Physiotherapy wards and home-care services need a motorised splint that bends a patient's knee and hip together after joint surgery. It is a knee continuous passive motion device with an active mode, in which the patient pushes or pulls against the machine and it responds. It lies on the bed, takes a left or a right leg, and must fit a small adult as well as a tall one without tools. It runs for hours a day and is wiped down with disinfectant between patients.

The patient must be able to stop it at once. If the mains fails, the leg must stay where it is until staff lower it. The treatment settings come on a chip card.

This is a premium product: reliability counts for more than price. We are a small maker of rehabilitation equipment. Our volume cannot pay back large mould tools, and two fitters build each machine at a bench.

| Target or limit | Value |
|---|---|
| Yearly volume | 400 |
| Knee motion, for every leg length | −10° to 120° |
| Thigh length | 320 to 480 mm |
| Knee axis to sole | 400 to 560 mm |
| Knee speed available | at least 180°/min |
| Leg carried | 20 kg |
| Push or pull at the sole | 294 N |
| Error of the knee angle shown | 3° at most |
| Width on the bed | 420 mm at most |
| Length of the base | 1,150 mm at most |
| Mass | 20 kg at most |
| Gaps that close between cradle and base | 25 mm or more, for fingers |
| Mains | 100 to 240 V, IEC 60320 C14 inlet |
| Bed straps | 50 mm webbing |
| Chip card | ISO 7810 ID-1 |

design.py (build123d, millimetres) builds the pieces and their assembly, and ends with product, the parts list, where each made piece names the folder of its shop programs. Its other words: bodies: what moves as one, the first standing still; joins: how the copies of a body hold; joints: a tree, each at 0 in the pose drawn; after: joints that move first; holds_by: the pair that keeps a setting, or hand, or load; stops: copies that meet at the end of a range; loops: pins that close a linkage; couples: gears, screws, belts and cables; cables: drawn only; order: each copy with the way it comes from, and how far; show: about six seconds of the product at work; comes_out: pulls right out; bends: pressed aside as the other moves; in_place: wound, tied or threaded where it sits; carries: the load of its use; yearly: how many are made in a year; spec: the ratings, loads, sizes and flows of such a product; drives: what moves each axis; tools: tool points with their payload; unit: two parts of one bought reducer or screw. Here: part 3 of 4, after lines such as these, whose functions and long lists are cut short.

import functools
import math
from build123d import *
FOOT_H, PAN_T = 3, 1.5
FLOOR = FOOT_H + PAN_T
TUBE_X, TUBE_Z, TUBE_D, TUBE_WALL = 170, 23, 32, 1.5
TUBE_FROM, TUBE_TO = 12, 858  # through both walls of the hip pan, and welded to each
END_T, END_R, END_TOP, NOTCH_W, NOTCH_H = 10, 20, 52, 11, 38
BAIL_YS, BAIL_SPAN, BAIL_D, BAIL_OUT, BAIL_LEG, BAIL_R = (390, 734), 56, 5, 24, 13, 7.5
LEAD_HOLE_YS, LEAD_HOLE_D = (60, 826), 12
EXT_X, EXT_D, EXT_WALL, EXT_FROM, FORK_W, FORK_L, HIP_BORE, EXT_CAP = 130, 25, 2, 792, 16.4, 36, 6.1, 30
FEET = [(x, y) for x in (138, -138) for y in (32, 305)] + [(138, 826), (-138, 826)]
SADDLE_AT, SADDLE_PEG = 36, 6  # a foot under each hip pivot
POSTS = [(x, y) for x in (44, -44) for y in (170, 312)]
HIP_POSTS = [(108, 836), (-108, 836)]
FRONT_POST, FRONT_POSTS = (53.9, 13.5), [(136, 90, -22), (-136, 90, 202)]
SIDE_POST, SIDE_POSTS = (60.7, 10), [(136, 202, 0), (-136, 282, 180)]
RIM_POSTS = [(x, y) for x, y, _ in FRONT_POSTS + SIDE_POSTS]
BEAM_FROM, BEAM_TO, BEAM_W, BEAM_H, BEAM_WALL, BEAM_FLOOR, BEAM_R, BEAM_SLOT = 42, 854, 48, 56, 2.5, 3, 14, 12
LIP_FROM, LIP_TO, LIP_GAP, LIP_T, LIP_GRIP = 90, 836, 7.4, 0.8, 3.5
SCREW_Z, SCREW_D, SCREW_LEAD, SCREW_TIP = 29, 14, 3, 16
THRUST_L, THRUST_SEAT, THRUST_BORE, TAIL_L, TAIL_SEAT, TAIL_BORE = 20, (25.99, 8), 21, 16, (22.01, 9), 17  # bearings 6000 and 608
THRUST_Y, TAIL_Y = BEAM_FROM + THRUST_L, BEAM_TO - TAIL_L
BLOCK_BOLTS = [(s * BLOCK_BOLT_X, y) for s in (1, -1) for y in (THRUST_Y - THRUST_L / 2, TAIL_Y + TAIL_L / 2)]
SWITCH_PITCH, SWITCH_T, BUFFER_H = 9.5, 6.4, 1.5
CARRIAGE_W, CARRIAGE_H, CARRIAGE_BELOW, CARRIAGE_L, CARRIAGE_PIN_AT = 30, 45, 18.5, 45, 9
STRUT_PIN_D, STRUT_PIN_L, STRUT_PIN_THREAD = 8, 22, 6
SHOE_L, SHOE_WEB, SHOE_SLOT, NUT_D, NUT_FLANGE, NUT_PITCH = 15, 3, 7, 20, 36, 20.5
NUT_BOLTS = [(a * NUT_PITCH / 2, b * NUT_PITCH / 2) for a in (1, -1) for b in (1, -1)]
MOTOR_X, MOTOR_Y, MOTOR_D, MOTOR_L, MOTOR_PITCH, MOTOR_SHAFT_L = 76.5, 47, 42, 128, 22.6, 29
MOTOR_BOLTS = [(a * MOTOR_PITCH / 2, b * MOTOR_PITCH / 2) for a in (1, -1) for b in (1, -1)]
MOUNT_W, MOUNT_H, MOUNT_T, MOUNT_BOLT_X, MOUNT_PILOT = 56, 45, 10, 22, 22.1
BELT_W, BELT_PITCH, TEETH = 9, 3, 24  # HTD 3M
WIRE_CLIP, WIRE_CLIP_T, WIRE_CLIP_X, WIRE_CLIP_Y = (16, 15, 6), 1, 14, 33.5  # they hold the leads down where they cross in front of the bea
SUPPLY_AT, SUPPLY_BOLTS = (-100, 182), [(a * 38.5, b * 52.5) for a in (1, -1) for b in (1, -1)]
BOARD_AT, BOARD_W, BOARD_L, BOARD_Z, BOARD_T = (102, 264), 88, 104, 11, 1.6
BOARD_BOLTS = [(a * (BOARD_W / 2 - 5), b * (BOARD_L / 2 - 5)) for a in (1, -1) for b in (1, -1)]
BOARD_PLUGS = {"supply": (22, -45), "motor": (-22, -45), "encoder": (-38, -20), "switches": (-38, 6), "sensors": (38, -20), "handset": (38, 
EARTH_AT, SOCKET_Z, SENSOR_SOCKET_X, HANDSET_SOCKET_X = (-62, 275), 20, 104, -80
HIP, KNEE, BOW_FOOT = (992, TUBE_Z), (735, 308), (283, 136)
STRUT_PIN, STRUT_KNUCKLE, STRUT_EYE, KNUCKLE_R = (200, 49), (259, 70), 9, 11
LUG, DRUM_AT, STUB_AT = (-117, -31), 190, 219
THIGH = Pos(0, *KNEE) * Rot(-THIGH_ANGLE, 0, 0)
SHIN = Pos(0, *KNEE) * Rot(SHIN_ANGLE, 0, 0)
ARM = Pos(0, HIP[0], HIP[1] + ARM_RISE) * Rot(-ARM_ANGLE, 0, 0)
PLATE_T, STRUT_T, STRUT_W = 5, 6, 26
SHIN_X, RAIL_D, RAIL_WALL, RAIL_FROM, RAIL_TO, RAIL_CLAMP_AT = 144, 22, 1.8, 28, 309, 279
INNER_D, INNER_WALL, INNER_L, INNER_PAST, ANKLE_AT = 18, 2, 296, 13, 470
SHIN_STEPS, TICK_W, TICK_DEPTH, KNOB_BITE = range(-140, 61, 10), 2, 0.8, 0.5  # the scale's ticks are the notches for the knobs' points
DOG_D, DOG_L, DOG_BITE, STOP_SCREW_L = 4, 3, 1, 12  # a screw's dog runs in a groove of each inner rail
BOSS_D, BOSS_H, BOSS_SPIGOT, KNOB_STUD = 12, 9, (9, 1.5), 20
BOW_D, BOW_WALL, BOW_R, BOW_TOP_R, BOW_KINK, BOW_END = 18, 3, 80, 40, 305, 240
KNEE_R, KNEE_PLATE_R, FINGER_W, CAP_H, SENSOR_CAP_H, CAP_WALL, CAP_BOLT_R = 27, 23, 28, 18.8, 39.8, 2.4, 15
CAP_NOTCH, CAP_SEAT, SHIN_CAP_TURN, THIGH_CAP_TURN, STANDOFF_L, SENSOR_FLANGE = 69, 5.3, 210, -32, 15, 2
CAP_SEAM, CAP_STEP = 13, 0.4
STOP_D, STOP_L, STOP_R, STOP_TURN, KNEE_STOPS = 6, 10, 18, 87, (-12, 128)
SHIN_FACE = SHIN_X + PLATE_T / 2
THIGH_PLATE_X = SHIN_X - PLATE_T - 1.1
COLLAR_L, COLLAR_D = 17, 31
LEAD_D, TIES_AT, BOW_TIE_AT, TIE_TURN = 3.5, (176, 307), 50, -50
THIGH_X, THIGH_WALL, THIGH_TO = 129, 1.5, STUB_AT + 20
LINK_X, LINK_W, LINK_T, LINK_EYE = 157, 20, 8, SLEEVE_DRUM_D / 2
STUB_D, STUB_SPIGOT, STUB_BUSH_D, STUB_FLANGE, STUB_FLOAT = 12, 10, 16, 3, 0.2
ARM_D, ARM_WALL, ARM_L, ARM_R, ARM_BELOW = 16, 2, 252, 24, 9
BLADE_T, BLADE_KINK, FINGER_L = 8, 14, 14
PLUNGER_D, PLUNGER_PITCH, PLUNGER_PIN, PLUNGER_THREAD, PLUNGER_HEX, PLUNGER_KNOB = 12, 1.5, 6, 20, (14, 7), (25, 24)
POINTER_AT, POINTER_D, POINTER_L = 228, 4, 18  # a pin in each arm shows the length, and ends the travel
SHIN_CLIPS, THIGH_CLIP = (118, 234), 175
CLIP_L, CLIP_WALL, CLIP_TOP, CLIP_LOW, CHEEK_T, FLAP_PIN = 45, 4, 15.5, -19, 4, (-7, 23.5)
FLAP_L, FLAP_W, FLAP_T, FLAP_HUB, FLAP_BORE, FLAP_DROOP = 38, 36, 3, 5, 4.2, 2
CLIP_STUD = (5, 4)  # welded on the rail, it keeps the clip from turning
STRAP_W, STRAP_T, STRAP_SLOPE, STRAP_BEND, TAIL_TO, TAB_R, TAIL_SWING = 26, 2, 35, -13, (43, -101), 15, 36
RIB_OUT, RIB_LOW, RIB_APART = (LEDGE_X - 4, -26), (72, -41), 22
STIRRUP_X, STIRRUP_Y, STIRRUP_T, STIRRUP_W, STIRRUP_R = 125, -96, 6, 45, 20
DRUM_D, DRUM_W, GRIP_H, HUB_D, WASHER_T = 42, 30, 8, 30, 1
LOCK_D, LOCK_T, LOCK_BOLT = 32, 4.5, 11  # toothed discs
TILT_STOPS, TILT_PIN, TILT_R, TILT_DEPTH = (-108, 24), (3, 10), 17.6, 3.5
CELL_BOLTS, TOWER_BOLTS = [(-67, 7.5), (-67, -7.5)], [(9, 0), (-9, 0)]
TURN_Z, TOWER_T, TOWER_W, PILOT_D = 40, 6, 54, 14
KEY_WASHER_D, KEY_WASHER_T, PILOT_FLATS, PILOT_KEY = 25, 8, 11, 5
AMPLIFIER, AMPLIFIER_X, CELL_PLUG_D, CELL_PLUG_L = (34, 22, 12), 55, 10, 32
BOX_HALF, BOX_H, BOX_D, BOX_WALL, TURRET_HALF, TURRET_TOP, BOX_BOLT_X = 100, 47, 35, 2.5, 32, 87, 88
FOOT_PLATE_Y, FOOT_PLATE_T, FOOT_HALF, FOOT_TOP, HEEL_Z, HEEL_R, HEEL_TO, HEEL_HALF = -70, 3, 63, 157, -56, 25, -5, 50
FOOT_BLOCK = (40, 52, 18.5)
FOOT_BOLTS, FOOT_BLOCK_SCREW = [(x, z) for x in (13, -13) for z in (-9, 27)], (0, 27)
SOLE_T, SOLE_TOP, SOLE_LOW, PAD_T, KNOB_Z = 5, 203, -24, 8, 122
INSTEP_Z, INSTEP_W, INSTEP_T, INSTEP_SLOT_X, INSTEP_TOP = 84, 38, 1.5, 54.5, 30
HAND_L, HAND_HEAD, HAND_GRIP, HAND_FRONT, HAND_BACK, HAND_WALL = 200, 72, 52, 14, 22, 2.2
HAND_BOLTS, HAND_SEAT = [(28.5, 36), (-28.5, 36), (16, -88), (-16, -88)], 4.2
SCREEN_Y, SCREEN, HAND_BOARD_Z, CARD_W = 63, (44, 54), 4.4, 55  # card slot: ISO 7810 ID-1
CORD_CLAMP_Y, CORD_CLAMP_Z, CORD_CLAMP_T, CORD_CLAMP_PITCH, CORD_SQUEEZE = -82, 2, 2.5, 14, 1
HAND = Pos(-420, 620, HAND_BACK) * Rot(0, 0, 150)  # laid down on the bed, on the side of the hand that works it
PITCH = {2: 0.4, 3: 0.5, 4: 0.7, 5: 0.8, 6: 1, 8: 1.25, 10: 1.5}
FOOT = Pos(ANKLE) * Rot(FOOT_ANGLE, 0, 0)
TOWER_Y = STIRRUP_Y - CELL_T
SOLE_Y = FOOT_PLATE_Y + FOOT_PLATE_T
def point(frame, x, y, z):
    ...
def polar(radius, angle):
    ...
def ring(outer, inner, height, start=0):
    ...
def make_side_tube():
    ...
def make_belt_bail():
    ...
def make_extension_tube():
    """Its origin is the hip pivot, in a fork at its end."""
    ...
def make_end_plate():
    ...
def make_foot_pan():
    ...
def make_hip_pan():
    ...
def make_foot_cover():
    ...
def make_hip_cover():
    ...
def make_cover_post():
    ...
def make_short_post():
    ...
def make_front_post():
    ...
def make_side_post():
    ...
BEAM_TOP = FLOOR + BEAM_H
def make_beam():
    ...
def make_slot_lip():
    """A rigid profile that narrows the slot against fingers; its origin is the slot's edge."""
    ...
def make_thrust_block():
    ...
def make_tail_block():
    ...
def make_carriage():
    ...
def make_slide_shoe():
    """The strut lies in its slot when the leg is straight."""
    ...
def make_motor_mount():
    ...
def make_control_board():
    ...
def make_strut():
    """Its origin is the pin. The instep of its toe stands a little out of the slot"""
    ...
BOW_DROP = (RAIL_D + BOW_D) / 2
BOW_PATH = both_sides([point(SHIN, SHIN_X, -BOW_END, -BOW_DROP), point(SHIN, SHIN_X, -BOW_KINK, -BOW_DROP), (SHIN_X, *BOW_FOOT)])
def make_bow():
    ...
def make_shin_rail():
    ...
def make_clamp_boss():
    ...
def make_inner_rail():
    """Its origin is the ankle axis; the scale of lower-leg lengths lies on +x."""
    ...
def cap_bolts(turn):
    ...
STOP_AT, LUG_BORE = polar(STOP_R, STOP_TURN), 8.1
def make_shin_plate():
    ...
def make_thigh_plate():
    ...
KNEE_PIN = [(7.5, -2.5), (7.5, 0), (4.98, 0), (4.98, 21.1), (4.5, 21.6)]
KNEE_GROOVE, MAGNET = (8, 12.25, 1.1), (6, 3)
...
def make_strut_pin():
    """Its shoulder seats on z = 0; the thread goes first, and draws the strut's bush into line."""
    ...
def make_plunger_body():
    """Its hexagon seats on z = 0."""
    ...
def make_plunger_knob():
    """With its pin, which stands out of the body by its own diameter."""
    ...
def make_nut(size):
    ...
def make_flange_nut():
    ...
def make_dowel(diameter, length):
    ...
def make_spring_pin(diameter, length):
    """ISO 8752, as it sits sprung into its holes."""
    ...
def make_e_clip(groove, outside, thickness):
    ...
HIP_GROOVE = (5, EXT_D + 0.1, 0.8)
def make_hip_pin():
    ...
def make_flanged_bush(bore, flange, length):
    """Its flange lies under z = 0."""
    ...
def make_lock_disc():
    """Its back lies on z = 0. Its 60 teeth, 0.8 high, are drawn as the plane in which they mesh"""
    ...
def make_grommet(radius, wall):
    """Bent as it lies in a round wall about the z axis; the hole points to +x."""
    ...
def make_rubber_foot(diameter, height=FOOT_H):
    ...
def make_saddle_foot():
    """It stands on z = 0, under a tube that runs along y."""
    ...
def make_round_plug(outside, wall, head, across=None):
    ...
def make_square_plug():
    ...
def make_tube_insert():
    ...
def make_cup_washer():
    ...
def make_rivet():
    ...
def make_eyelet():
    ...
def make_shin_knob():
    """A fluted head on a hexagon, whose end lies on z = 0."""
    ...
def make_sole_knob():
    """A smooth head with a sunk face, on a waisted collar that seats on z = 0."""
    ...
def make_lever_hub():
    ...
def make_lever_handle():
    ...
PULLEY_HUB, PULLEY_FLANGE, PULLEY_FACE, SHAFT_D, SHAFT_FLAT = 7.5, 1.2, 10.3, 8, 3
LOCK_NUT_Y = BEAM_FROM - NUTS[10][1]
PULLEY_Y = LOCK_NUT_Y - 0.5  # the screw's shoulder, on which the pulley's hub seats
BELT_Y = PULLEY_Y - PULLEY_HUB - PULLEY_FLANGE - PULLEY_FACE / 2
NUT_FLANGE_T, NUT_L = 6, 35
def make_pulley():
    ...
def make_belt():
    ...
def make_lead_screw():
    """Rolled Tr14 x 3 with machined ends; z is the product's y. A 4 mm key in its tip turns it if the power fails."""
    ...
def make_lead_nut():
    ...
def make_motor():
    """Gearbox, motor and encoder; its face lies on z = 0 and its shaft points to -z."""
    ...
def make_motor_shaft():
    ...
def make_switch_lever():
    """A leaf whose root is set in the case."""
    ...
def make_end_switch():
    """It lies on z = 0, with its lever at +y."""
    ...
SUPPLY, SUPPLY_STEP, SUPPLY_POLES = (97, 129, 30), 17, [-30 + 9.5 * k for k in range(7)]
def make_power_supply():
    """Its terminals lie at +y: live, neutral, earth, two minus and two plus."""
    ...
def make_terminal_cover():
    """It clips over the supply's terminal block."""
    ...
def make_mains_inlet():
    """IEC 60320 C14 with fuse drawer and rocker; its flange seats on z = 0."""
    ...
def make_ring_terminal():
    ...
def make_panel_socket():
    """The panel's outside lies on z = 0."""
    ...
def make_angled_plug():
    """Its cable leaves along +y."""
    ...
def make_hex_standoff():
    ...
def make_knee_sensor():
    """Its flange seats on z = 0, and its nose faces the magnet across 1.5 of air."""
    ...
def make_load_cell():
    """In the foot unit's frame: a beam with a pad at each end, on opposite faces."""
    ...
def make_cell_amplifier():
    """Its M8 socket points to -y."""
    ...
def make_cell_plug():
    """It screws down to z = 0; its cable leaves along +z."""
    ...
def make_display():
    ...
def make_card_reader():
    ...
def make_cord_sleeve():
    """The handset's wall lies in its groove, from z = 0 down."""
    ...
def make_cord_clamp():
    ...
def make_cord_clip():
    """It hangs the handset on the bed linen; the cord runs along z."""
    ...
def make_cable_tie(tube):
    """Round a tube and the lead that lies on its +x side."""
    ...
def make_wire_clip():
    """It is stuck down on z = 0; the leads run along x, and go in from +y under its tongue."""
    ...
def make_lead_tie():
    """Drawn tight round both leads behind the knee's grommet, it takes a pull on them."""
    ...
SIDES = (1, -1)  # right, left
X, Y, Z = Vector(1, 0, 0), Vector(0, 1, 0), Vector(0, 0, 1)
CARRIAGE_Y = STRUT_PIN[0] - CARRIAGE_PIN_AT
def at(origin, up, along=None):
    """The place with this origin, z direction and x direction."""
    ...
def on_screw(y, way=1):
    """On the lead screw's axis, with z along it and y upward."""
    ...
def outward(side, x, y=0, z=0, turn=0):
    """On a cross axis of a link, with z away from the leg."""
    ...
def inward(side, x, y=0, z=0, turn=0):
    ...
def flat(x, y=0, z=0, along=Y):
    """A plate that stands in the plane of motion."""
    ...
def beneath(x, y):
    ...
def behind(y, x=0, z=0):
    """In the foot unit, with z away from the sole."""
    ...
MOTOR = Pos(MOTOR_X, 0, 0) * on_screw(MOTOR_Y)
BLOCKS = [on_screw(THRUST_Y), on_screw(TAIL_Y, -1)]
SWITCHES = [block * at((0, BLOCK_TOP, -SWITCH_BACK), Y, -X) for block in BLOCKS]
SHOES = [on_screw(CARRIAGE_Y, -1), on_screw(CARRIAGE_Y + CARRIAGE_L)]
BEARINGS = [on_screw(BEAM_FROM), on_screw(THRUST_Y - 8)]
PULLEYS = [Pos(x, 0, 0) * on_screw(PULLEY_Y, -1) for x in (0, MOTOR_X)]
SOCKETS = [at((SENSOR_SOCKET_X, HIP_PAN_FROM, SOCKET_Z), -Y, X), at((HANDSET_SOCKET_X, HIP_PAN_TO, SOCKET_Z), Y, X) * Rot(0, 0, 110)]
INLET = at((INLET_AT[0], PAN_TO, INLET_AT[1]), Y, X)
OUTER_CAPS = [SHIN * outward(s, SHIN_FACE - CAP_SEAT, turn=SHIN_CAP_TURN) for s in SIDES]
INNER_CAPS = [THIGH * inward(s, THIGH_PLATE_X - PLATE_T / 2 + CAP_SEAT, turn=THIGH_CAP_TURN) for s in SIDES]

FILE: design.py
KNEE_PINS = [THIGH * outward(s, THIGH_PLATE_X - PLATE_T / 2) for s in SIDES]
LEAD_WAY = OUTER_CAPS[0] * Pos(0, 0, LEAD_OUT[0].Z) * Rot(0, 0, 45)
PLUNGERS = [ARM * inward(s, EXT_X + PLUNGER_SEAT, -DRUM_AT) for s in SIDES]
LINK_EYES = [(s, eye) for eye in (LINK_PATH[-1], LINK_PATH[0]) for s in SIDES]
SHIN_KNOBS = [SHIN * outward(s, SHIN_X + INNER_D / 2 - KNOB_BITE + KNOB_STUD, -RAIL_CLAMP_AT) for s in SIDES]
RAIL_TIES = [SHIN * at((SHIN_X, -y, 0), Y, X) * Rot(0, 0, -TIE_TURN) for y in TIES_AT]
BOW_TIE = at(BOW_PATH[1], Vector(BOW_PATH[1]) - Vector(BOW_PATH[2]), X) * Pos(0, 0, -BOW_TIE_AT)
DRUMS = [SHIN * outward(s, DRUM_X, -ANKLE_AT) for s in SIDES]
HIP_PINS = [inward(s, EXT_X + EXT_D / 2, *HIP) for s in SIDES]
CALF_CLIPS = [SHIN * Pos(s * SHIN_X, -y, 0) * Rot(0, 0, 90 - 90 * s) for y in SHIN_CLIPS for s in SIDES]
THIGH_CLIPS = [THIGH * Pos(s * THIGH_X, THIGH_CLIP, 0) * Rot(0, 0, 90 - 90 * s) for s in SIDES]
CLIPS = CALF_CLIPS + THIGH_CLIPS
CLIP_RAILS, CLIP_SWINGS = [SHIN_X] * 4 + [THIGH_X] * 2, [0] * 4 + [TAIL_SWING, -TAIL_SWING]
FLAP_AXIS = Pos(FLAP_PIN[0], 0, FLAP_PIN[1])
LEVER = behind(TOWER_Y - TOWER_T - KEY_WASHER_T, z=TURN_Z)
CELL_PLUG = FOOT * at((AMPLIFIER_X, STIRRUP_Y - AMPLIFIER[2] / 2, -AMPLIFIER[1] / 2), -Z)
HAND_TURNED = HAND * Rot(0, 180, 0)
CORD_CLAMP = HAND_TURNED * at((0, CORD_CLAMP_Y, CORD_CLAMP_Z), -Z, X)
CORD_CLIP = HAND * at((0, -175, 4.5 - HAND_BACK), Y, X)

if __name__ == "__main__":
    assembly = Compound(children=[
        Location() * make_foot_pan(),  # Foot pan-1
        Location() * make_hip_pan(),  # Hip pan-1
        *[Pos(s * TUBE_X, 0, TUBE_Z) * Rot(0, 90 - 90 * s, 0) * make_side_tube() for s in SIDES],  # Side tube
        *[Pos(s * EXT_X, *HIP) * make_extension_tube() for s in SIDES],  # Extension tube
        *[Pos(s * (TUBE_X - BAIL_OUT), y, TUBE_Z) * Rot(0, 90 - 90 * s, 0) * make_belt_bail() for y in BAIL_YS for s in SIDES],  # Belt bail
        *[at((s * TUBE_X, TUBE_FROM, TUBE_Z), -Y) * make_tube_insert() for s in SIDES],  # Tube insert
        *[at((s * TUBE_X, TUBE_TO, TUBE_Z), Y) * make_round_plug(TUBE_D, TUBE_WALL, 4) for s in SIDES],  # Side tube plug
        *[at((s * EXT_X, EXT_FROM, TUBE_Z), -Y) * make_round_plug(EXT_D, EXT_WALL, 6, EXT_CAP) for s in SIDES],  # Extension plug
        *[at((s * TUBE_X, y, TUBE_Z), Y, -s * X) * make_grommet(TUBE_D / 2, TUBE_WALL) for y in LEAD_HOLE_YS for s in SIDES],  # Tube grommet
        at((0, END_T, 0), -Y, X) * make_end_plate(),  # End plate-1
        *[at((s * TUBE_X, 0, TUBE_Z), -Y) * make_cup_washer() for s in SIDES],  # Corner cap
        *[at((s * TUBE_X, -2, TUBE_Z), -Y) * make_screw(6, 25) for s in SIDES],  # Corner screw
        *[Pos(x, y, FOOT_H) * make_rubber_foot(20) for x, y in FEET],  # Foot
        *[Pos(s * EXT_X, HIP[0] - SADDLE_AT, 0) * make_saddle_foot() for s in SIDES],  # Saddle foot
        Location() * make_foot_cover(),  # Foot cover-1
        Location() * make_hip_cover(),  # Hip cover-1
        *[Pos(x, y, FLOOR) * make_cover_post() for x, y in POSTS],  # Cover post
        *[Pos(x, y, FLOOR) * make_short_post() for x, y in HIP_POSTS],  # Short post
        *[Pos(x, y, FLOOR) * Rot(0, 0, turn) * make_front_post() for x, y, turn in FRONT_POSTS],  # Front post
        *[Pos(x, y, FLOOR) * Rot(0, 0, turn) * make_side_post() for x, y, turn in SIDE_POSTS],  # Side post
        *[beneath(x, y) * make_screw(3.5, 13, "TAPPING") for x, y in POSTS + RIM_POSTS + HIP_POSTS],  # Post screw

        Pos(0, 0, SCREW_Z) * make_beam(),  # Beam-1
        *[Pos(s * BEAM_SLOT / 2, (LIP_FROM + LIP_TO) / 2, BEAM_TOP) * Rot(0, 0, 90 - 90 * s) * make_slot_lip() for s in SIDES],  # Slot lip
        BLOCKS[0] * make_thrust_block(),  # Thrust block-1
        BLOCKS[1] * make_tail_block(),  # Tail block-1
        *[beneath(x, y) * make_screw(5, 12) for x, y in BLOCK_BOLTS],  # Block screw
        *[place * make_end_switch() for place in SWITCHES],  # End switch
        *[place * make_switch_lever() for place in SWITCHES],  # Switch lever
        *[place * Pos(s * SWITCH_PITCH / 2, 0, SWITCH_T) * make_screw(2, 10, "ISO4762") for place in SWITCHES for s in SIDES],  # Switch screw
        *[block * at((s * 15, -16.5, 0), -Z) * make_rubber_foot(8, BUFFER_H) for block in BLOCKS for s in SIDES],  # Buffer
        *[place * ring(26, 15.2, 8) for place in BEARINGS],  # Thrust bearing outer
        *[place * ring(15.1, 10, 8) for place in BEARINGS],  # Thrust bearing inner
        on_screw(BEAM_FROM + 8) * ring(14, 10.1, THRUST_L - 16),  # Bearing spacer-1
        on_screw(LOCK_NUT_Y) * make_nut(10),  # Lock nut-1
        on_screw(TAIL_Y + 0.5) * ring(22, 12.6, 7),  # Tail bearing outer-1
        on_screw(TAIL_Y + 0.5) * ring(12.5, 8, 7),  # Tail bearing inner-1
        on_screw(0) * make_lead_screw(),  # Lead screw-1
        *[place * make_pulley() for place in PULLEYS],  # Pulley
        *[place * at((0, SHAFT_FLAT + 5, PULLEY_HUB / 2), Y) * make_set_screw() for place in PULLEYS],  # Set screw
        at((0, BELT_Y, SCREW_Z), -Y, X) * make_belt(),  # Belt-1
        MOTOR * make_motor(),  # Motor-1
        MOTOR * make_motor_shaft(),  # Motor shaft-1
        MOTOR * Pos(0, 0, -MOUNT_T) * make_motor_mount(),  # Motor mount-1
        *[MOTOR * at((x, y, -MOUNT_T), -Z) * make_screw(4, 16) for x, y in MOTOR_BOLTS],  # Motor screw
        *[beneath(MOTOR_X + s * MOUNT_BOLT_X, MOTOR_Y - MOUNT_T / 2) * make_screw(5, 12) for s in SIDES],  # Mount screw
        on_screw(CARRIAGE_Y) * make_carriage(),  # Carriage-1
        *[place * make_slide_shoe() for place in SHOES],  # Slide shoe
        SHOES[0] * Pos(0, 0, SHOE_WEB) * make_lead_nut(),  # Lead nut-1
        *[SHOES[1] * Pos(x, y, SHOE_WEB) * make_screw(4, 12) for x, y in NUT_BOLTS],  # Shoe screw
        *[SHOES[0] * Pos(x, y, SHOE_WEB + NUT_FLANGE_T) * make_screw(4, 16) for x, y in NUT_BOLTS],  # Nut screw
        flat(CARRIAGE_W / 2 - STRUT_PIN_L, *STRUT_PIN) * make_strut_pin(),  # Strut pin-1

        Pos(*SUPPLY_AT, FLOOR) * make_power_supply(),  # Power supply-1
        Pos(*SUPPLY_AT, FLOOR) * make_terminal_cover(),  # Terminal cover-1
        *[beneath(SUPPLY_AT[0] + x, SUPPLY_AT[1] + y) * make_screw(3, 4) for x, y in SUPPLY_BOLTS],  # Supply screw
        INLET * make_mains_inlet(),  # Mains inlet-1
        *[Pos(s * WIRE_CLIP_X, WIRE_CLIP_Y, FLOOR) * make_wire_clip() for s in SIDES],  # Wire clip
        Pos(*EARTH_AT, FOOT_H) * make_dowel(4, 12),  # Earth stud-1
        Pos(*EARTH_AT, FLOOR) * Rot(0, 0, 180) * make_ring_terminal(),  # Earth terminal-1
        Pos(*EARTH_AT, FLOOR + 0.75) * make_flange_nut(),  # Earth nut-1
        *[Pos(BOARD_AT[0] + x, BOARD_AT[1] + y, FOOT_H) * ring(4.2, 3, BOARD_Z - FOOT_H) for x, y in BOARD_BOLTS],  # Board standoff
        Pos(*BOARD_AT, BOARD_Z) * make_control_board(),  # Control board-1
        *[Pos(BOARD_AT[0] + x, BOARD_AT[1] + y, BOARD_Z + BOARD_T) * make_screw(3, 6) for x, y in BOARD_BOLTS],  # Board screw
        SOCKETS[0] * make_panel_socket(),  # Sensor socket-1
        SOCKETS[1] * make_panel_socket(),  # Socket-1
        *[place * make_nut(12) for place in SOCKETS],  # Socket nut
        SOCKETS[0] * make_angled_plug(),  # Sensor plug-1
        SOCKETS[1] * make_angled_plug(),  # Plug-1

        Pos(EXT_X, *HIP) * make_right_hip_arm(),  # Right hip arm-1
        Pos(-EXT_X, *HIP) * make_left_hip_arm(),  # Left hip arm-1

        *[ARM * outward(s, EXT_X - ARM_D / 2, -POINTER_AT) * make_dowel(POINTER_D, POINTER_L) for s in SIDES],  # Pointer pin
        *[inward(s, EXT_X + ARM_D / 2, *HIP) * ring(HIP_BUSH_D + 2 * BUSH_GRIP, 6.02, ARM_D) for s in SIDES],  # Hip bush
        *[place * make_hip_pin() for place in HIP_PINS],  # Hip pin
        *[place * Pos(0, 0, HIP_GROOVE[1] + 0.05) * Rot(0, 0, 180) * make_e_clip(5, 11, 0.7) for place in HIP_PINS],  # Hip clip
        *[ARM * Pos(s * EXT_X, 0, 0) * Rot(0, 90 - 90 * s, 0) * make_sleeve() for s in SIDES],  # Sleeve
        *[ARM * outward(s, EXT_X, -DRUM_AT) * make_sleeve_drum() for s in SIDES],  # Sleeve drum
        *[place * make_plunger_body() for place in PLUNGERS],  # Plunger body
        *[place * make_plunger_knob() for place in PLUNGERS],  # Plunger knob
        *[ARM * flat(s * EXT_X) * make_blade() for s in SIDES],  # Blade
        *[SHIN * inward(s, EXT_X + BLADE_T / 2, *LUG) * make_flanged_bush(10, 18, BLADE_T + 1) for s in SIDES],  # Blade bush
        *[SHIN * inward(s, SHIN_X - PLATE_T / 2, *LUG) * ring(18, 10.2, LUG_SPACER) for s in SIDES],  # Lug spacer
        *[SHIN * inward(s, SHIN_X - PLATE_T / 2, *LUG) * make_lug_screw() for s in SIDES],  # Lug screw
        *[SHIN * outward(s, SHIN_FACE, *LUG) * make_nut(8) for s in SIDES],  # Lug nut
        *[THIGH * flat(s * LINK_X) * make_s_link() for s in SIDES],  # S-link
        *[THIGH * outward(s, LINK_X - LINK_T / 2, *eye) * make_stub_bush() for s, eye in LINK_EYES],  # Stub bush
        *[THIGH * outward(s, LINK_X + LINK_T / 2 + STUB_FLOAT, *eye) * ring(18, 6.4, 1.6) for s, eye in LINK_EYES],  # Stub washer
        *[THIGH * outward(s, LINK_X + LINK_T / 2 + STUB_FLOAT + 1.6, *eye) * make_screw(6, 12) for s, eye in LINK_EYES],  # Stub screw
        *[THIGH * outward(s, THIGH_X, STUB_AT) * make_stub() for s in SIDES],  # Stub
        *[THIGH * at((s * THIGH_X, THIGH_TO, 0), Y, X) * make_square_plug() for s in SIDES],  # Rail plug
        *[THIGH * Pos(s * THIGH_X, 0, 0) * make_thigh_rail() for s in SIDES],  # Thigh rail
        *[THIGH * flat(s * THIGH_PLATE_X) * make_thigh_plate() for s in SIDES],  # Thigh plate
        *[THIGH * at((s * THIGH_X, RAIL_FROM + COLLAR_L / 2, 0), Y, -s * X) * make_thigh_collar() for s in SIDES],  # Thigh collar
        *[THIGH * outward(s, THIGH_PLATE_X - PLATE_T / 2, *STOP_AT) * make_dowel(STOP_D, STOP_L) for s in SIDES],  # Stop pin

        *[place * make_knee_pin() for place in KNEE_PINS],  # Knee pin
        *[SHIN * outward(s, SHIN_X - PLATE_T / 2) * make_flanged_bush(10, 18, 7) for s in SIDES],  # Knee bush
        *[SHIN * outward(s, SHIN_FACE + 0.05) * ring(18, 12.1, 1) for s in SIDES],  # Knee shim
        *[place * Pos(0, 0, KNEE_GROOVE[1] + 0.05) * make_e_clip(8, 16, 1) for place in KNEE_PINS],  # Knee clip
        *[place * make_knee_cap() for place in INNER_CAPS + OUTER_CAPS[1:]],  # Knee cap
        *[place * Pos(x, y, CAP_H - 1.8) * make_screw(3, 16) for place in INNER_CAPS + OUTER_CAPS[1:] for x, y in cap_bolts(0)],  # Cap screw
        *[OUTER_CAPS[0] * Pos(x, y, CAP_SEAT) * make_hex_standoff() for x, y in cap_bolts(0)],  # Sensor standoff
        OUTER_CAPS[0] * Pos(0, 0, CAP_SEAT + STANDOFF_L) * make_knee_sensor(),  # Knee sensor-1
        KNEE_PINS[0] * Pos(0, 0, KNEE_PIN[-1][1] - MAGNET[1]) * make_dowel(*MAGNET),  # Knee magnet-1
        OUTER_CAPS[0] * make_sensor_cap(),  # Sensor cap-1
        LEAD_WAY * make_grommet(KNEE_R - CAP_STEP - 0.5, CAP_WALL - CAP_STEP),  # Knee grommet-1
        LEAD_WAY * at((KNEE_R - CAP_WALL - 4, 0, 0), X, Y) * make_lead_tie(),  # Lead tie-1
        *[OUTER_CAPS[0] * Pos(x, y, SENSOR_CAP_H - 1.8) * make_screw(3, 25) for x, y in cap_bolts(0)],  # Sensor cap screw

        flat(0, *STRUT_PIN) * make_strut(),  # Strut-1
        flat(-STRUT_T / 2, *STRUT_PIN) * ring(10 + 2 * BUSH_GRIP, 8.04, STRUT_T),  # Strut bush-1
        Location() * make_bow(),  # Bow-1
        *[SHIN * at((s * SHIN_X, -BOW_END, -BOW_DROP), Y) * make_round_plug(BOW_D, BOW_WALL, 2) for s in SIDES],  # Bow plug
        *[SHIN * Pos(s * SHIN_X, 0, 0) * Rot(0, 90 - 90 * s, 0) * make_shin_rail() for s in SIDES],  # Shin rail
        *[SHIN * flat(s * SHIN_X) * make_shin_plate() for s in SIDES],  # Shin plate
        *[SHIN * at((s * SHIN_X, -RAIL_FROM, 0), -Y, X) * make_shin_collar() for s in SIDES],  # Shin collar
        *[SHIN * face(s, SHIN_X, -RAIL_CLAMP_AT) * Pos(0, 0, RAIL_D / 2) * make_clamp_boss() for face in (outward, inward) for s in SIDES],  # Clamp boss
        *[place * make_shin_knob() for place in SHIN_KNOBS],  # Shin knob
        *[SHIN * inward(s, SHIN_X - INNER_D / 2 + DOG_BITE, -RAIL_CLAMP_AT) * make_dog_screw() for s in SIDES],  # Rail stop screw
        *[place * make_cable_tie(RAIL_D) for place in RAIL_TIES],  # Cable tie
        BOW_TIE * make_cable_tie(BOW_D),  # Bow tie-1

        *[place * make_strap_clip() for place in CLIPS],  # Strap clip
        *[place * at((-RAIL_D / 2 - CLIP_WALL, 0, CLIP_PIN_Z), X) * make_dowel(4, RAIL_D + 2 * CLIP_WALL) for place in CLIPS],  # Clip pin
        *[place * Pos(0, 0, RAIL_D / 2) * make_dowel(*CLIP_STUD) for place in CLIPS],  # Clip stud
        *[place * FLAP_AXIS * Rot(0, FLAP_DROOP, 0) * make_flap() for place in CLIPS],  # Flap
        *[place * FLAP_AXIS * at((0, -CLIP_L / 2, 0), Y) * make_dowel(4, CLIP_L) for place in CLIPS],  # Flap pin
        *[place * make_calf_strap() for place in CALF_CLIPS],  # Calf strap
        THIGH_CLIPS[0] * make_right_thigh_strap(),  # Right thigh strap-1
        THIGH_CLIPS[1] * make_left_thigh_strap(),  # Left thigh strap-1
        *[place * tail_plane().location * Pos(*tab_centre(swing)) * make_eyelet() for place, swing in zip(CLIPS, CLIP_SWINGS)],  # Eyelet
        *[place * Pos(-x, 0, 0) * rivet_seat(x).location * make_rivet() for place, x in zip(CLIPS, CLIP_RAILS)],  # Tray rivet
        SHIN * make_calf_tray(),  # Calf tray-1
        *[SHIN * at((0, k * RIB_APART / 2 - y, 0), -s * Y, s * X) * make_tray_rib() for y in SHIN_CLIPS for k in SIDES for s in SIDES],  # Tray rib
        THIGH * make_thigh_tray(),  # Thigh tray-1

        *[SHIN * Pos(s * SHIN_X, -ANKLE_AT, 0) * Rot(0, 90 - 90 * s, 0) * make_inner_rail() for s in SIDES],  # Inner rail
        *[place * make_ankle_drum() for place in DRUMS],  # Ankle drum
        *[place * Pos(0, k * LOCK_BOLT, LOCK_PIN_END - 8) * make_spring_pin(4, 8) for k in SIDES for place in DRUMS],  # Disc pin
        *[place * at((0, 0, DRUM_POCKET), -Z, X) * make_lock_disc() for place in DRUMS],  # Drum disc
        *[FOOT * outward(s, STIRRUP_X) * make_lock_disc() for s in SIDES],  # Stirrup disc
        *[FOOT * outward(s, DRUM_X + DRUM_W) * ring(15, 8.4, 0.5) for s in SIDES],  # Grip washer
        *[FOOT * outward(s, GRIP_X) * make_ankle_grip() for s in SIDES],  # Ankle grip
        *[FOOT * inward(s, STIRRUP_X - STIRRUP_T, k * LOCK_BOLT) * make_screw(4, 10) for k in SIDES for s in SIDES],  # Disc screw
        FOOT * make_stirrup(),  # Stirrup-1
        *[FOOT * outward(s, STIRRUP_X - STIRRUP_T, *TILT_AT) * make_dowel(*TILT_PIN) for s in SIDES],  # Tilt pin
        FOOT * make_load_cell(),  # Load cell-1
        *[FOOT * at((x, STIRRUP_Y + STIRRUP_T, z), Y) * make_screw(6, 16) for x, z in CELL_BOLTS],  # Cell screw
        behind(STIRRUP_Y, AMPLIFIER_X) * make_cell_amplifier(),  # Cell amplifier-1
        CELL_PLUG * make_cell_plug(),  # Cell plug-1
        behind(TOWER_Y) * make_tower_plate(),  # Tower plate-1
        *[behind(TOWER_Y - TOWER_T, x, z) * make_countersunk_screw() for x, z in TOWER_BOLTS],  # Tower screw
        behind(STIRRUP_Y) * make_sensor_cover(),  # Sensor cover-1
        *[FOOT * at((s * BOX_BOLT_X, STIRRUP_Y + STIRRUP_T, 0), Y) * make_screw(4.2, 16, "TAPPING") for s in SIDES],  # Sensor cover screw
        behind(FOOT_PLATE_Y, z=TURN_Z) * make_foot_block(),  # Foot block-1
        behind(FOOT_PLATE_Y, z=TURN_Z) * Pos(*FOOT_BLOCK_SCREW, FOOT_BLOCK[2]) * make_screw(5, 8),  # Foot block screw-1
        behind(TOWER_Y + WASHER_T, z=TURN_Z) * ring(HUB_D, PILOT_D + 1, WASHER_T),  # Hub washer-1
        behind(TOWER_Y - TOWER_T, z=TURN_Z) * make_key_washer(),  # Key washer-1
        LEVER * make_lever_hub(),  # Lever hub-1
        LEVER * make_lever_handle(),  # Lever handle-1
        FOOT * make_foot_plate(),  # Foot plate-1
        *[FOOT * at((x, SOLE_Y, TURN_Z + z), Y) * make_screw(5, 12) for x, z in FOOT_BOLTS],  # Foot plate screw
        behind(SOLE_Y + SOLE_T) * make_sole_plate(),  # Sole plate-1
        behind(SOLE_Y + SOLE_T + PAD_T) * make_sole_pad(),  # Sole pad-1
        behind(FOOT_PLATE_Y, z=KNOB_Z) * make_sole_knob(),  # Sole knob-1
        FOOT * Pos(0, 0, INSTEP_Z) * make_instep_strap(),  # Instep strap-1

        HAND * make_handset_front(),  # Handset front-1
        HAND_TURNED * make_handset_back(),  # Handset back-1
        HAND * Pos(0, 0, HAND_BOARD_Z) * make_handset_board(),  # Handset board-1
        HAND * Pos(0, 0, HAND_BOARD_TOP) * make_keypad(),  # Keypad-1
        HAND * Pos(0, SCREEN_Y, HAND_BOARD_TOP) * make_display(),  # Display-1
        HAND_TURNED * Pos(0, 70, -HAND_BOARD_Z) * make_card_reader(),  # Card reader-1
        HAND * at((0, -HAND_L / 2, 0), -Y) * make_cord_sleeve(),  # Cord sleeve-1
        CORD_CLAMP * make_cord_clamp(),  # Cord clamp-1
        *[CORD_CLAMP * Pos(s * CORD_CLAMP_PITCH / 2, 0, CORD_CLAMP_T) * make_screw(2.9, 9.5, "TAPPING") for s in SIDES],  # Cord clamp screw
        CORD_CLIP * make_cord_clip(),  # Cord clip-1
        *[HAND_TURNED * Pos(x, y, HAND_SEAT) * make_screw(2.9, 16, "TAPPING") for x, y in HAND_BOLTS],  # Handset screw
    ])


# ---------------------------------------------------------------- product

def copies(name, *numbers):
    return [f"{name}-{n}" for n in numbers]


def pair(*names):
    return [f"{name}-{n}" for name in names for n in (1, 2)]


def one(*names):
    return [f"{name}-1" for name in names]


def many(name, count):
    return copies(name, *range(1, count + 1))


def made(name, material, finish, **more):
    return {name: {"folder": name.lower().replace(" ", "_").replace("-", "_"), "material": material, "finish": finish, **more}}


def unit(name, material, finish, grams, *threads, **more):
    return {"bought": name, "material": material, "finish": finish, "grams": grams, **({"threads": list(threads)} if threads else {}), **more}


def thread(male, size, start, end, pitch=None):
    return {"male": male, "d": size, "pitch": pitch or PITCH[size], "from": list(start), "to": list(end)}


def way(frame, x, y, z):
    return list(Vector(point(frame, x, y, z)) - frame.position)


def put(names, direction, travel=40):
    return {"put": names if isinstance(names, list) else [names], "from": list(direction), "travel": travel}


def from_sides(name, sign=1, travel=40, first=1):
    """The right and the left copy, each from its own side, or with sign -1 from between the rails."""
    return [put(f"{name}-{first + k}", sign * s * X, travel) for k, s in enumerate(SIDES)]


def group(name, steps, direction, travel):
    return [{"group": name, "steps": steps}, put("@" + name, direction, travel)]


def along(body, frame, *points):
    return [[body, list(point(frame, *p))] for p in points]


def base(*points):
    return along("base", GROUND, *points)


def cable(diameter, finish, through):
    return {"d": diameter, "finish": finish, "through": through}


def supply_pole(number):
    x, y = SUPPLY_AT[0] + SUPPLY_POLES[number], SUPPLY_AT[1] + (SUPPLY[1] - SUPPLY_STEP) / 2
    return [(x, y + 14, FLOOR + 21.5), (x, y, FLOOR + 20.6)]


def inlet_tab(x, y):
    return point(INLET, x, y, -32)


def board_plug(name, shift=0):
    x, y = BOARD_PLUGS[name]
    across, lengthwise = (shift, 0) if name in ("supply", "motor") else (0, shift)
    return BOARD_AT[0] + x + across, BOARD_AT[1] + y + lengthwise, BOARD_Z + BOARD_T + 8


def side_way(side, up):
    """From the hip pan over the extension tube, and through the side tube into the foot pan."""
    fore, aft = LEAD_HOLE_YS
    return [(side * 112, aft - 8 - up, 35), (side * EXT_X, aft - 4 - up, 39), (side * 146, aft - up / 2, 30 + up), (side * 156, aft, TUBE_Z + up),
            (side * 170, aft - 20, TUBE_Z + up), *((side * 172, y, TUBE_Z + up) for y in (aft - 60, 600, 300, fore + 50)), (side * 169, fore + 14, TUBE_Z + up),
            (side * 154, fore, TUBE_Z + up)]


def crossing(diameter, shift, lane, z):
    """From the left through both clips on the floor, behind the belt, and back between beam and motor."""
    y, low, reach = WIRE_CLIP_Y + shift, FLOOR + WIRE_CLIP_T + diameter / 2 + 0.1, WIRE_CLIP_X + WIRE_CLIP[0] / 2
    return [*((x, y, low) for x in (-reach, -WIRE_CLIP_X, 0, WIRE_CLIP_X, reach)), (lane - 3, y + 4, low + 1), (lane, BEAM_FROM + 12, low + 2), (lane - 1, 100, z), (min(lane, 33), 170, z)]


def lead_in(side):
    """One of the two leads, through the knee's grommet and the tie behind it."""
    return along("shin", LEAD_WAY, *((reach, side * LEAD_D / 2, 0) for reach in (33, 27, 22, 19)))


def coil(body, start, end, diameter, turns):
    """Points of a coiled lead between two places."""
    axis = Vector(end) - Vector(start)
    frame = Plane(start, z_dir=axis).location
    return along(body, frame, *((*polar(diameter / 2, 90 * k), axis.length * k / (4 * turns)) for k in range(4 * turns + 1)))


STEEL, STAINLESS, ALUMINIUM, ACETAL = "mild steel S235", "stainless steel 304", "aluminium 6061-T6", "acetal (POM)"
CREAM, POLISHED, BLACK, WHITE, GREY = "#ece6d8 paint", "polished stainless steel", "black plastic", "white plastic", "#e2e2df plastic"
SHIN_UP, SHIN_DOWN, THIGH_UP, THIGH_DOWN = way(SHIN, 0, 0, 1), way(SHIN, 0, -1, 0), way(THIGH, 0, 0, 1), way(THIGH, 0, 1, 0)
SOLE_WAY, HEEL_WAY, FACE_WAY = Vector(way(FOOT, 0, 1, 0)), Vector(way(FOOT, 0, -1, 0)), Vector(way(HAND, 0, 0, 1))
STRAPS = many("Calf strap", 4) + one("Right thigh strap", "Left thigh strap")
CLIP_BODIES = ["shin"] * 4 + ["thigh"] * 2
TRAYS = one("Calf tray") * 4 + one("Thigh tray") * 2
CLIP_RAIL_NAMES = pair("Shin rail") * 2 + pair("Thigh rail")
HIP_ARMS = one("Right hip arm", "Left hip arm")
PLUNGERS_OUT, KNOBS_OUT = {f"plunger {n}": PLUNGER_PIN for n in (1, 2)}, {f"shin knob {n}": -360 for n in (1, 2)}
CLIP_PARTS = ("Strap clip", "Clip stud", "Clip pin", "Flap pin", "Eyelet", "Tray rivet")
GROUND, EARTH_LUG = Location(), (EARTH_AT[0] - 17, EARTH_AT[1], FLOOR + 2.15)
MOTOR_NAME = "planetary gear motor 42 mm, 24 V 60 W, 600 rpm, 0.9 N m, absolute multi-turn encoder"
SCREW_NAME = "lead screw Tr14 x 3, 830 long, machined ends, with bronze flange nut"
SUPPLY_NAME = "enclosed medical power supply 100-240 V to 24 V 108 W, 4.5 A, 129 x 97 x 30, with terminal cover"
PLUNGER_NAME = "index plunger M12x1.5, pin 6, travel 6, no rest position"
LEVER_NAME = "adjustable clamping lever M8 x 25, lever 63 mm"
SWITCH_NAME = "subminiature microswitch with lever, 20 x 10, gold contacts, 0.1 A 30 V DC, quick-connect tabs"
LOCK_NAME = "toothed locking discs, pair, dia. 32, 60 teeth, stainless"

product = {
    "name": "Knee and hip therapy splint, active and passive",
    "yearly": 400,
    "pieces": {
        **made("Foot pan", "steel DC01", CREAM),
        **made("Hip pan", "steel DC01", CREAM),
        **made("Side tube", STEEL, CREAM),
        **made("Extension tube", STEEL, CREAM),
        **made("Belt bail", STEEL, CREAM),
        **made("End plate", "aluminium 5052-H32", CREAM),
        **made("Foot cover", "ABS", "#4a93c9 plastic"),
        **made("Hip cover", "ABS", "#27498f plastic"),
        **made("Cover post", "PVC", "grey plastic"),
        **made("Short post", "PVC", "grey plastic"),
        **made("Front post", "PVC", "grey plastic"),
        **made("Side post", "PVC", "grey plastic"),
        **made("Beam", "aluminium 6063-T6", CREAM),
        **made("Slot lip", "PVC", "#d9d2c2 plastic"),
        **made("Thrust block", ALUMINIUM, "aluminium"),
        **made("Tail block", ALUMINIUM, "aluminium"),
        **made("Motor mount", ALUMINIUM, "aluminium"),
        **made("Carriage", ALUMINIUM, "aluminium"),
        **made("Slide shoe", ACETAL, WHITE),
        **made("Control board", "FR4", "green plastic"),
        **made("Right hip arm", STAINLESS, POLISHED),
        **made("Left hip arm", STAINLESS, POLISHED),
        **made("Sleeve", STAINLESS, POLISHED),
        **made("Sleeve drum", STAINLESS, POLISHED),
        **made("Blade", STAINLESS, POLISHED),
        **made("S-link", STAINLESS, POLISHED),
        **made("Stub", STAINLESS, "stainless steel"),
        **made("Stub bush", ACETAL, BLACK),
        **made("Thigh rail", STAINLESS, POLISHED),
        **made("Thigh plate", STAINLESS, POLISHED),
        **made("Thigh collar", "PA12", BLACK),
        **made("Knee pin", STAINLESS, "stainless steel"),
        **made("Knee cap", "ABS", BLACK),
        **made("Sensor cap", "ABS", BLACK),
        **made("Strut", STAINLESS, POLISHED),
        **made("Bow", STAINLESS, POLISHED),
        **made("Shin rail", STAINLESS, POLISHED),
        **made("Shin plate", STAINLESS, POLISHED),
        **made("Shin collar", "PA12", BLACK),
        **made("Clamp boss", STAINLESS, POLISHED),
        **made("Strap clip", "PA6", BLACK),
        **made("Flap", "PA6", BLACK),
        # The trays' straps are polyester webbing with a wipeable TPU coat
        **made("Calf strap", "fabric", WHITE),
        **made("Right thigh strap", "fabric", WHITE),
        **made("Left thigh strap", "fabric", WHITE),
        **made("Calf tray", "ABS", WHITE),
        **made("Thigh tray", "ABS", WHITE),
        **made("Tray rib", "ABS", WHITE),
        **made("Inner rail", STAINLESS, POLISHED),
        **made("Ankle drum", ALUMINIUM, "black anodised"),
        **made("Ankle grip", "free-cutting steel 11SMnPb30", "blackened steel"),
        **made("Stirrup", STAINLESS, POLISHED),
        **made("Tower plate", STAINLESS, "stainless steel"),
        **made("Sensor cover", "ABS", BLACK),
        **made("Foot block", ALUMINIUM, "aluminium"),
        **made("Key washer", STAINLESS, POLISHED),
        **made("Foot plate", "aluminium 5052-H32", "#e4e3e6 paint"),
        **made("Sole plate", "aluminium 5052-H32", "white paint"),
        **made("Sole pad", "foam", "white foam"),
        **made("Instep strap", "fabric", "white fabric"),
        **made("Handset front", "ABS", GREY),
        **made("Handset back", "ABS", GREY),
        **made("Keypad", "silicone", "#2f6fb4 plastic"),
        **made("Handset board", "FR4", "green plastic"),

        "Tube insert": unit("ribbed threaded tube insert M6 for tube dia. 32 x 1.5", "PA6-GF30", BLACK, 14, thread(False, 6, (0, 0, 2), (0, 0, -14))),
        "Side tube plug": unit("ribbed plug for tube dia. 32 x 1.5", "LDPE", "#ece6d8 plastic", 4),
        "Extension plug": unit("ribbed plug for tube dia. 25 x 2, domed head dia. 30", "LDPE", BLACK, 5),
        "Bow plug": unit("ribbed plug for tube dia. 18 x 3", "LDPE", BLACK, 1),
        "Rail plug": unit("ribbed plug for tube 22 x 22 x 1.5", "LDPE", BLACK, 3),
        "Tube grommet": unit("rubber grommet for a 12 mm hole, 12 x 8, 1.5 mm panel", "rubber", "black rubber", 0.9, flexible=True),
        "Knee grommet": unit("rubber grommet for a 12 mm hole, 12 x 8, 2 mm panel", "rubber", "black rubber", 1, flexible=True),
        "Corner cap": unit("nylon cup washer M6, 20 x 6", "PA6", BLACK, 1.4),
        "Foot": {"bought": "FOOT 20x3"},
        "Saddle foot": unit("saddle glide for tube dia. 25, with barbed 6 mm peg", "LDPE", "#ece6d8 plastic", 3),
        "Buffer": {"bought": "FOOT 8x1.5"},
        "Thrust bearing outer": {"bought": "BEARING 6000"},
        "Thrust bearing inner": {"bought": "BEARING 6000"},
        "Tail bearing outer": {"bought": "BEARING 608"},
        "Tail bearing inner": {"bought": "BEARING 608"},
        "Bearing spacer": unit("spacer sleeve 10 x 14 x 4, steel", "steel", "zinc steel", 2.4),
        "Lock nut": unit("thin nut M10 x 1, ISO 8675, zinc plated", "steel", "zinc steel", 5.6, thread(False, 10, (0, 0, 0), (0, 0, NUTS[10][1]), 1)),
        "Lead screw": unit(SCREW_NAME, "steel C45", "steel", 820, thread(True, 10, (0, 0, PULLEY_Y), (0, 0, BEAM_FROM + 1), 1)),
        "Lead nut": unit(SCREW_NAME, "phosphor bronze", "bronze", 85),
        "Pulley": unit(f"timing pulley HTD 3M, {TEETH} teeth, 9 mm belt, bore 8", "aluminium 6061", "aluminium", 14,
                       thread(False, 4, (0, 4, PULLEY_HUB / 2), (0, 8, PULLEY_HUB / 2))),
        "Set screw": {"bought": "ISO4026 M4x5"},
        "Belt": unit("timing belt round-tooth 3 mm, 9 wide, endless, 225 long, 75 teeth", "rubber", "black rubber", 4.4, flexible=True),
        "Motor": unit(MOTOR_NAME, "steel", "grey zinc steel", 780, *(thread(False, 4, (x, y, 0), (x, y, 8)) for x, y in MOTOR_BOLTS)),
        "Motor shaft": unit(MOTOR_NAME, "steel C45", "steel", 15),
        "End switch": unit(SWITCH_NAME, "pbt", BLACK, 1.6),
        "Switch lever": unit(SWITCH_NAME, "stainless spring steel 301", "stainless steel", 0.15, flexible=True),
        "Power supply": unit(SUPPLY_NAME, "aluminium", "aluminium", 340,
                             *(thread(False, 3, (x, y, 0), (x, y, 3)) for x, y in SUPPLY_BOLTS)),
        "Terminal cover": unit(SUPPLY_NAME, "PC", "clear", 2),
        "Mains inlet": unit("medical mains entry module IEC 60320 C14 with two-pole switch and two fuses, 250 V 2 A, snap-in", "pa6", BLACK, 28),
        "Wire clip": unit("self-adhesive flat cable clip 16 x 15 x 6, nylon", "pa66", WHITE, 0.6),
        "Earth stud": {"bought": "STUD M4x12"},
        "Earth terminal": unit("insulated earth lug M4 for two wires of 0.75 mm2", "copper", "tin", 0.7),
        "Earth nut": unit("serrated flange nut M4, class 8, zinc plated", "steel", "zinc steel", 1.5, thread(False, 4, (0, 0, 0), (0, 0, NUTS[4][1]))),
        "Board standoff": {"bought": "STANDOFF M3x8"},
        # The sensors' five pins and the handset's eight do not go into each other's sockets.
        **{name: unit(f"circular connector M12 A, panel socket, {pins} pins, 30 V 2 A", "brass", "nickel", 8, thread(True, 12, (0, 0, 0), (0, 0, 9), 1))
           for name, pins in (("Sensor socket", 5), ("Socket", 8))},
        "Socket nut": unit("panel nut M12 x 1", "brass", "nickel", 1.2, thread(False, 12, (0, 0, 0), (0, 0, 2.5), 1)),
        **{name: unit(f"circular connector M12 A, angled cable plug, {pins} contacts, 30 V 2 A", "TPU", BLACK, 12, thread(False, 12, (0, 0, 3.5), (0, 0, 9), 1))
           for name, pins in (("Sensor plug", 5), ("Plug", 8))},
        "Cell plug": unit("circular connector M8 A, straight cable plug, 3 contacts, 60 V 3 A", "TPU", BLACK, 5, thread(False, 8, (0, 0, 1), (0, 0, 8), 1)),
        "Strut pin": unit("headless shoulder screw 8 x 22, M6 x 8, hexagon socket, hardened", "alloy steel 12.9", "blackened steel", 10,
                          thread(True, STRUT_PIN_THREAD, (0, 0, 0), (0, 0, STRUT_PIN_L - CARRIAGE_W))),
        "Strut bush": unit("wrapped composite bush 8 x 10 x 6", "steel", "bronze", 1.3),
        "Hip bush": unit("sintered bronze bush 6 x 10 x 16", "sintered bronze", "bronze", 5.4),
        "Knee bush": unit("PTFE-lined steel bush with flange, 10 x 12 x 7, flange dia. 18", "steel", "bronze", 2.5),
        "Blade bush": unit("PTFE-lined steel bush with flange, 10 x 12 x 9, flange dia. 18", "steel", "bronze", 3),
        "Lug screw": unit("shoulder screw 10 x 16, M8, ISO 7379, 12.9", "alloy steel 12.9", "blackened steel", 24, thread(True, 8, (0, 0, -2.8), (0, 0, -LUG_THREAD))),
        "Lug spacer": unit("stainless spacer 10.2 x 18 x 6", "stainless steel 303", "stainless steel", 8),
        "Stop pin": unit("hardened dowel pin 6 m6 x 10, steel, ISO 8734", "bearing steel 100Cr6", "steel", 2.2),
        "Plunger body": unit(PLUNGER_NAME, "zinc steel", "zinc steel", 18, thread(True, PLUNGER_D, (0, 0, -1.5), (0, 0, -PLUNGER_THREAD), PLUNGER_PITCH)),
        "Plunger knob": unit(PLUNGER_NAME, "steel pin, blackened, with a pa6 knob", BLACK, 17),
        "Knee shim": unit("shim ring 12 x 18 x 1, steel, DIN 988", "steel", "steel", 1),
        "Knee clip": {"bought": "DIN6799 8"},
        "Hip pin": unit("clevis pin 6 x 25 with groove for an E-clip, stainless", "stainless steel 303", "stainless steel", 7),
        "Hip clip": {"bought": "DIN6799 5"},
        "Stub washer": unit("large washer M6, 18 x 1.6, ISO 7093, stainless", STAINLESS, "stainless steel", 2.8),
        "Pointer pin": {"bought": "ISO2338 4x18"},
        "Shin knob": unit("fluted knob 24 on a 10 mm hexagon, M6 x 20 stud with 90 degree cone point", "PA6", BLACK, 10, thread(True, 6, (0, 0, 0), (0, 0, 2.5 - KNOB_STUD))),
        "Rail stop screw": unit("set screw M6 x 12 with dog point, ISO 4028, stainless", STAINLESS, "stainless steel", 2, thread(True, 6, (0, 0, DOG_L), (0, 0, STOP_SCREW_L))),
        "Sole knob": unit("round knob 30 with long collar, M5 x 8 stud", "PA6", BLACK, 18, thread(True, 5, (0, 0, 0), (0, 0, -FOOT_PLATE_T - SOLE_T))),
        "Sensor standoff": unit("male-female hexagon standoff M3 x 15 + 5, 5.5 across flats, brass", "brass", "brass", 3.3,
                                thread(True, 3, (0, 0, 0), (0, 0, -PLATE_T)), thread(False, 3, (0, 0, STANDOFF_L), (0, 0, STANDOFF_L - 9))),
        "Knee sensor": unit("touchless Hall angle sensor dia. 20, flange holes at 30, two separate outputs, 5 V 0.1 W", "pbt", BLACK, 6),
        "Knee magnet": unit("neodymium disc magnet 6 x 3, magnetised across its diameter", "neodymium", "nickel", 0.6),
        **{name: unit("cable tie 3.6 x 140, nylon, 180 N", "pa66", BLACK, 0.7, flexible=True) for name in ("Cable tie", "Bow tie")},
        "Lead tie": unit("cable tie 2.5 x 100, nylon, 80 N", "pa66", BLACK, 0.3, flexible=True),
        # The knurl and grooves of these pins bite into the clip's nylon, and are not drawn
        "Flap pin": unit("hinge pin 4 x 45, stainless, smooth, knurled for 3 at one end", "stainless steel 303", "stainless steel", 4.4),
        "Clip pin": unit("grooved pin 4 x 30, stainless, ISO 8740", "stainless steel 303", "stainless steel", 2.9),
        "Clip stud": unit("weld pin 5 x 4, stainless", STAINLESS, "stainless steel", 0.6),
        "Tray rivet": {"bought": "RIVET 4x6"},
        "Drum disc": unit(LOCK_NAME, STAINLESS, "stainless steel", 24),
        "Stirrup disc": unit(LOCK_NAME, STAINLESS, "stainless steel", 24, *(thread(False, 4, (x, 0, 0), (x, 0, LOCK_T)) for x in (LOCK_BOLT, -LOCK_BOLT))),
        "Disc pin": unit("slotted spring pin 4 x 8, heavy duty, spring steel, ISO 8752", "spring steel", "steel", 0.5),

        "Tilt pin": unit("hardened dowel pin 3 m6 x 10, steel, ISO 8734", "bearing steel 100Cr6", "steel", 0.55),
        "Grip washer": {"bought": "DIN137 M8"},
        "Hub washer": unit("phenolic laminate washer 15 x 30 x 1", "phenolic laminate", "#8a3a26 plastic", 0.7),
        "Eyelet": unit("brass strap eyelet 4 x 2", "brass", "brass", 0.3),
        "Load cell": unit("single-point strain-gauge load cell 75 kg, 2 mV/V, 95 x 30 x 18", "aluminium 7075-T6", "aluminium", 105,
                          *(thread(False, 6, (x, y, z), (x, y + into, z)) for y, into, spots in ((STIRRUP_Y, -13, CELL_BOLTS), (TOWER_Y, 13, TOWER_BOLTS)) for x, z in spots)),
        "Cell amplifier": unit("potted load-cell amplifier with M8 socket, 5 V 0.1 W, 34 x 22 x 12", "epoxy", BLACK, 14,
                               thread(True, 8, *((0, -AMPLIFIER[1] / 2 - out, AMPLIFIER[2] / 2) for out in (0, 8)), 1)),
        "Lever hub": unit(LEVER_NAME, "steel", "chrome", 36, thread(True, 8, (0, 0, 0), (0, 0, -25))),
        "Lever handle": unit(LEVER_NAME, "PA6-GF30", BLACK, 8),
        "Display": unit("colour TFT display 2.7 inch, 5 V 0.5 W, with cover glass", "glass", "#dfe8f2 plastic", 28),
        "Card reader": unit("chip card connector, ISO 7816, 8 contacts", "pbt", BLACK, 6),
        "Cord clip": unit("sprung bed-linen clip for 4.5 mm cord", "steel", "chrome", 4),
        "Cord clamp": unit("nylon cord clamp, two holes at 14, for cord of 4 to 6", "PA6", WHITE, 0.3),
        "Cord sleeve": unit("cord sleeve with bend guard for 4.5 mm cable, hole 7", "PVC", BLACK, 2),
        # Screws and nuts in metal, and the lock nut, are set with medium thread lock.
        **{name: {"bought": size} for size, names in {
            "ISO7380 M3x4": ["Supply screw"], "ISO7380 M3x6": ["Board screw"], "ISO7380 M3x16": ["Cap screw"], "ISO7380 M3x25": ["Sensor cap screw"],
            "ISO7380 M4x10": ["Disc screw"], "ISO7380 M4x12": ["Shoe screw"], "ISO7380 M4x16": ["Motor screw", "Nut screw"],
            "ISO7380 M5x8": ["Foot block screw"], "ISO7380 M5x12": ["Block screw", "Mount screw", "Foot plate screw"], "ISO7380 M6x12": ["Stub screw"], "ISO7380 M6x16": ["Cell screw"],
            "ISO7380 M6x25": ["Corner screw"], "ISO4032 M8": ["Lug nut"], "ISO4762 M2x10": ["Switch screw"], "ISO10642 M6x16": ["Tower screw"],
            "TAPPING 2.9x9.5": ["Cord clamp screw"], "TAPPING 2.9x16": ["Handset screw"],
            "TAPPING 3.5x13": ["Post screw"], "TAPPING 4.2x16": ["Sensor cover screw"]}.items() for name in names},
    },
    "bodies": {
        "base": one("Foot pan"),
        "screw": [*one("Lead screw", "Bearing spacer", "Lock nut", "Tail bearing inner", "Pulley", "Set screw"), *pair("Thrust bearing inner")],
        "rotor": ["Motor shaft-1", "Pulley-2", "Set screw-2"],
        "carriage": [*one("Carriage", "Lead nut", "Strut pin"), *pair("Slide shoe"), *many("Shoe screw", 4), *many("Nut screw", 4)],
        "hip arms": HIP_ARMS + pair("Pointer pin", "Hip bush"),
        "sleeves": [*pair("Sleeve", "Sleeve drum", "Blade", "Blade bush", "Plunger body"), *copies("Stub washer", 3, 4), *copies("Stub screw", 3, 4)],
        **{f"plunger {n}": [f"Plunger knob-{n}"] for n in (1, 2)},
        "links": pair("S-link") + many("Stub bush", 4),
        "thigh": [*pair("Thigh rail", "Rail plug", "Stub", "Stub washer", "Stub screw", "Thigh plate", "Thigh collar", "Knee pin", "Stop pin", "Knee clip", "Knee cap"),
                  *many("Cap screw", 4), *one("Knee magnet", "Thigh tray"), *STRAPS[4:], *(name for part in CLIP_PARTS for name in copies(part, 5, 6))],
        "shin": [*one("Bow", "Strut", "Strut bush", "Knee sensor", "Sensor cap", "Knee grommet", "Lead tie", "Bow tie", "Calf tray"),
                 *pair("Shin rail", "Shin plate", "Shin collar", "Bow plug", "Rail stop screw", "Knee bush", "Knee shim", "Lug screw", "Lug spacer", "Lug nut",
                       "Sensor standoff", "Sensor cap screw", "Cable tie"),
                 *many("Clamp boss", 4), *many("Tray rib", 8), "Knee cap-3", *copies("Cap screw", 5, 6), *STRAPS[:4], *(name for part in CLIP_PARTS for name in many(part, 4))],
        **{f"shin knob {n}": [f"Shin knob-{n}"] for n in (1, 2)},
        "inner rails": pair("Inner rail", "Ankle drum", "Drum disc") + many("Disc pin", 4),
        "stirrup": [*one("Stirrup", "Load cell", "Cell amplifier", "Cell plug", "Tower plate", "Sensor cover"), *many("Disc screw", 4),
                    *pair("Stirrup disc", "Tilt pin", "Grip washer", "Ankle grip", "Cell screw", "Tower screw", "Sensor cover screw")],
        "foot plate": [*one("Foot plate", "Foot block", "Foot block screw", "Hub washer", "Key washer", "Lever hub", "Lever handle"),
                       *one("Sole plate", "Sole pad", "Sole knob", "Instep strap"), *many("Foot plate screw", 4)],
        **{f"flap {n}": [f"Flap-{n}"] for n in range(1, 7)},
    },
    "joins": [
        *([f"{a}-{n}", f"{b}-{n}", how] for n in (1, 2) for a, b, how in (
            ("Tube insert", "Side tube", "press"), ("Side tube plug", "Side tube", "press"), ("Extension plug", "Extension tube", "press"),
            ("Saddle foot", "Extension tube", "snap"), ("Sleeve drum", "Sleeve", "weld"), ("Blade", "Sleeve", "weld"), ("Blade bush", "Blade", "press"),
            ("Stub", "Thigh rail", "weld"), ("Rail plug", "Thigh rail", "press"), ("Stop pin", "Thigh plate", "press"),
            ("Thigh plate", "Thigh rail", "weld"), ("Thigh collar", "Thigh rail", "glue"), ("Knee pin", "Thigh plate", "weld"),
            ("Knee bush", "Shin plate", "press"), ("Shin plate", "Shin rail", "weld"), ("Shin collar", "Shin rail", "glue"), ("Inner rail", "Ankle drum", "glue"),
            ("Drum disc", "Ankle drum", "glue"), ("Hip clip", "Hip pin", "snap"), ("Knee clip", "Knee pin", "snap"))),
        *([f"{name}-{n}", arm, "press"] for n, arm in zip((1, 2), HIP_ARMS) for name in ("Pointer pin", "Hip bush")),
        *([f"{a}-{n}", f"{b}-{2 - n % 2}", how] for n in range(1, 5) for a, b, how in (
            ("Belt bail", "Side tube", "weld"), ("Tube grommet", "Side tube", "snap"), ("Disc pin", "Ankle drum", "press"),
            ("Stub bush", "S-link", "press"), ("Clamp boss", "Shin rail", "weld"))),
        *([name, other, how] for names, other, how in (
            (pair("Side tube"), "Foot pan-1", "weld"), (pair("Side tube", "Extension tube"), "Hip pan-1", "weld"),
            (pair("Slot lip"), "Beam-1", "glue"), (pair("Thrust bearing outer"), "Thrust block-1", "press"),
            (pair("Thrust bearing inner") + one("Tail bearing inner"), "Lead screw-1", "press"), (one("Knee grommet"), "Sensor cap-1", "snap"),
            (many("Foot", 4) + pair("Wire clip"), "Foot pan-1", "glue"), (copies("Foot", 5, 6), "Hip pan-1", "glue"),
            (many("Cover post", 4) + pair("Front post", "Side post"), "Foot cover-1", "glue"), (pair("Short post"), "Hip cover-1", "glue"),
            (pair("Buffer"), "Thrust block-1", "glue"), (copies("Buffer", 3, 4), "Tail block-1", "glue"),
            (many("Board standoff", 4) + one("Earth stud"), "Foot pan-1", "press"), (one("Mains inlet"), "Foot pan-1", "snap"),
            (one("Strut bush"), "Strut-1", "press"), (pair("Tilt pin"), "Stirrup-1", "press"),
            (pair("Shin rail") + one("Strut"), "Bow-1", "weld"), (pair("Bow plug"), "Bow-1", "press"),
            (pair("Cable tie"), "Shin rail-1", "tie"), (one("Bow tie"), "Bow-1", "tie"), (many("Tray rib", 8), "Calf tray-1", "glue"),
            (one("Knee magnet"), "Knee pin-1", "glue"), (one("Cell amplifier"), "Stirrup-1", "glue"),
            (one("Hub washer"), "Foot block-1", "glue"), (one("Sole pad"), "Sole plate-1", "glue"),
            (one("Display", "Card reader"), "Handset board-1", "solder")) for name in names),
        *([f"{pin}-{n}", f"Strap clip-{n}", "press"] for pin in ("Flap pin", "Clip pin") for n in range(1, 7)),
        *([f"Clip stud-{k + 1}", rail, "weld"] for k, rail in enumerate(CLIP_RAIL_NAMES)),
        ["Instep strap-1", "Foot plate-1", "tie"],  # its ends fasten on it by hook and loop
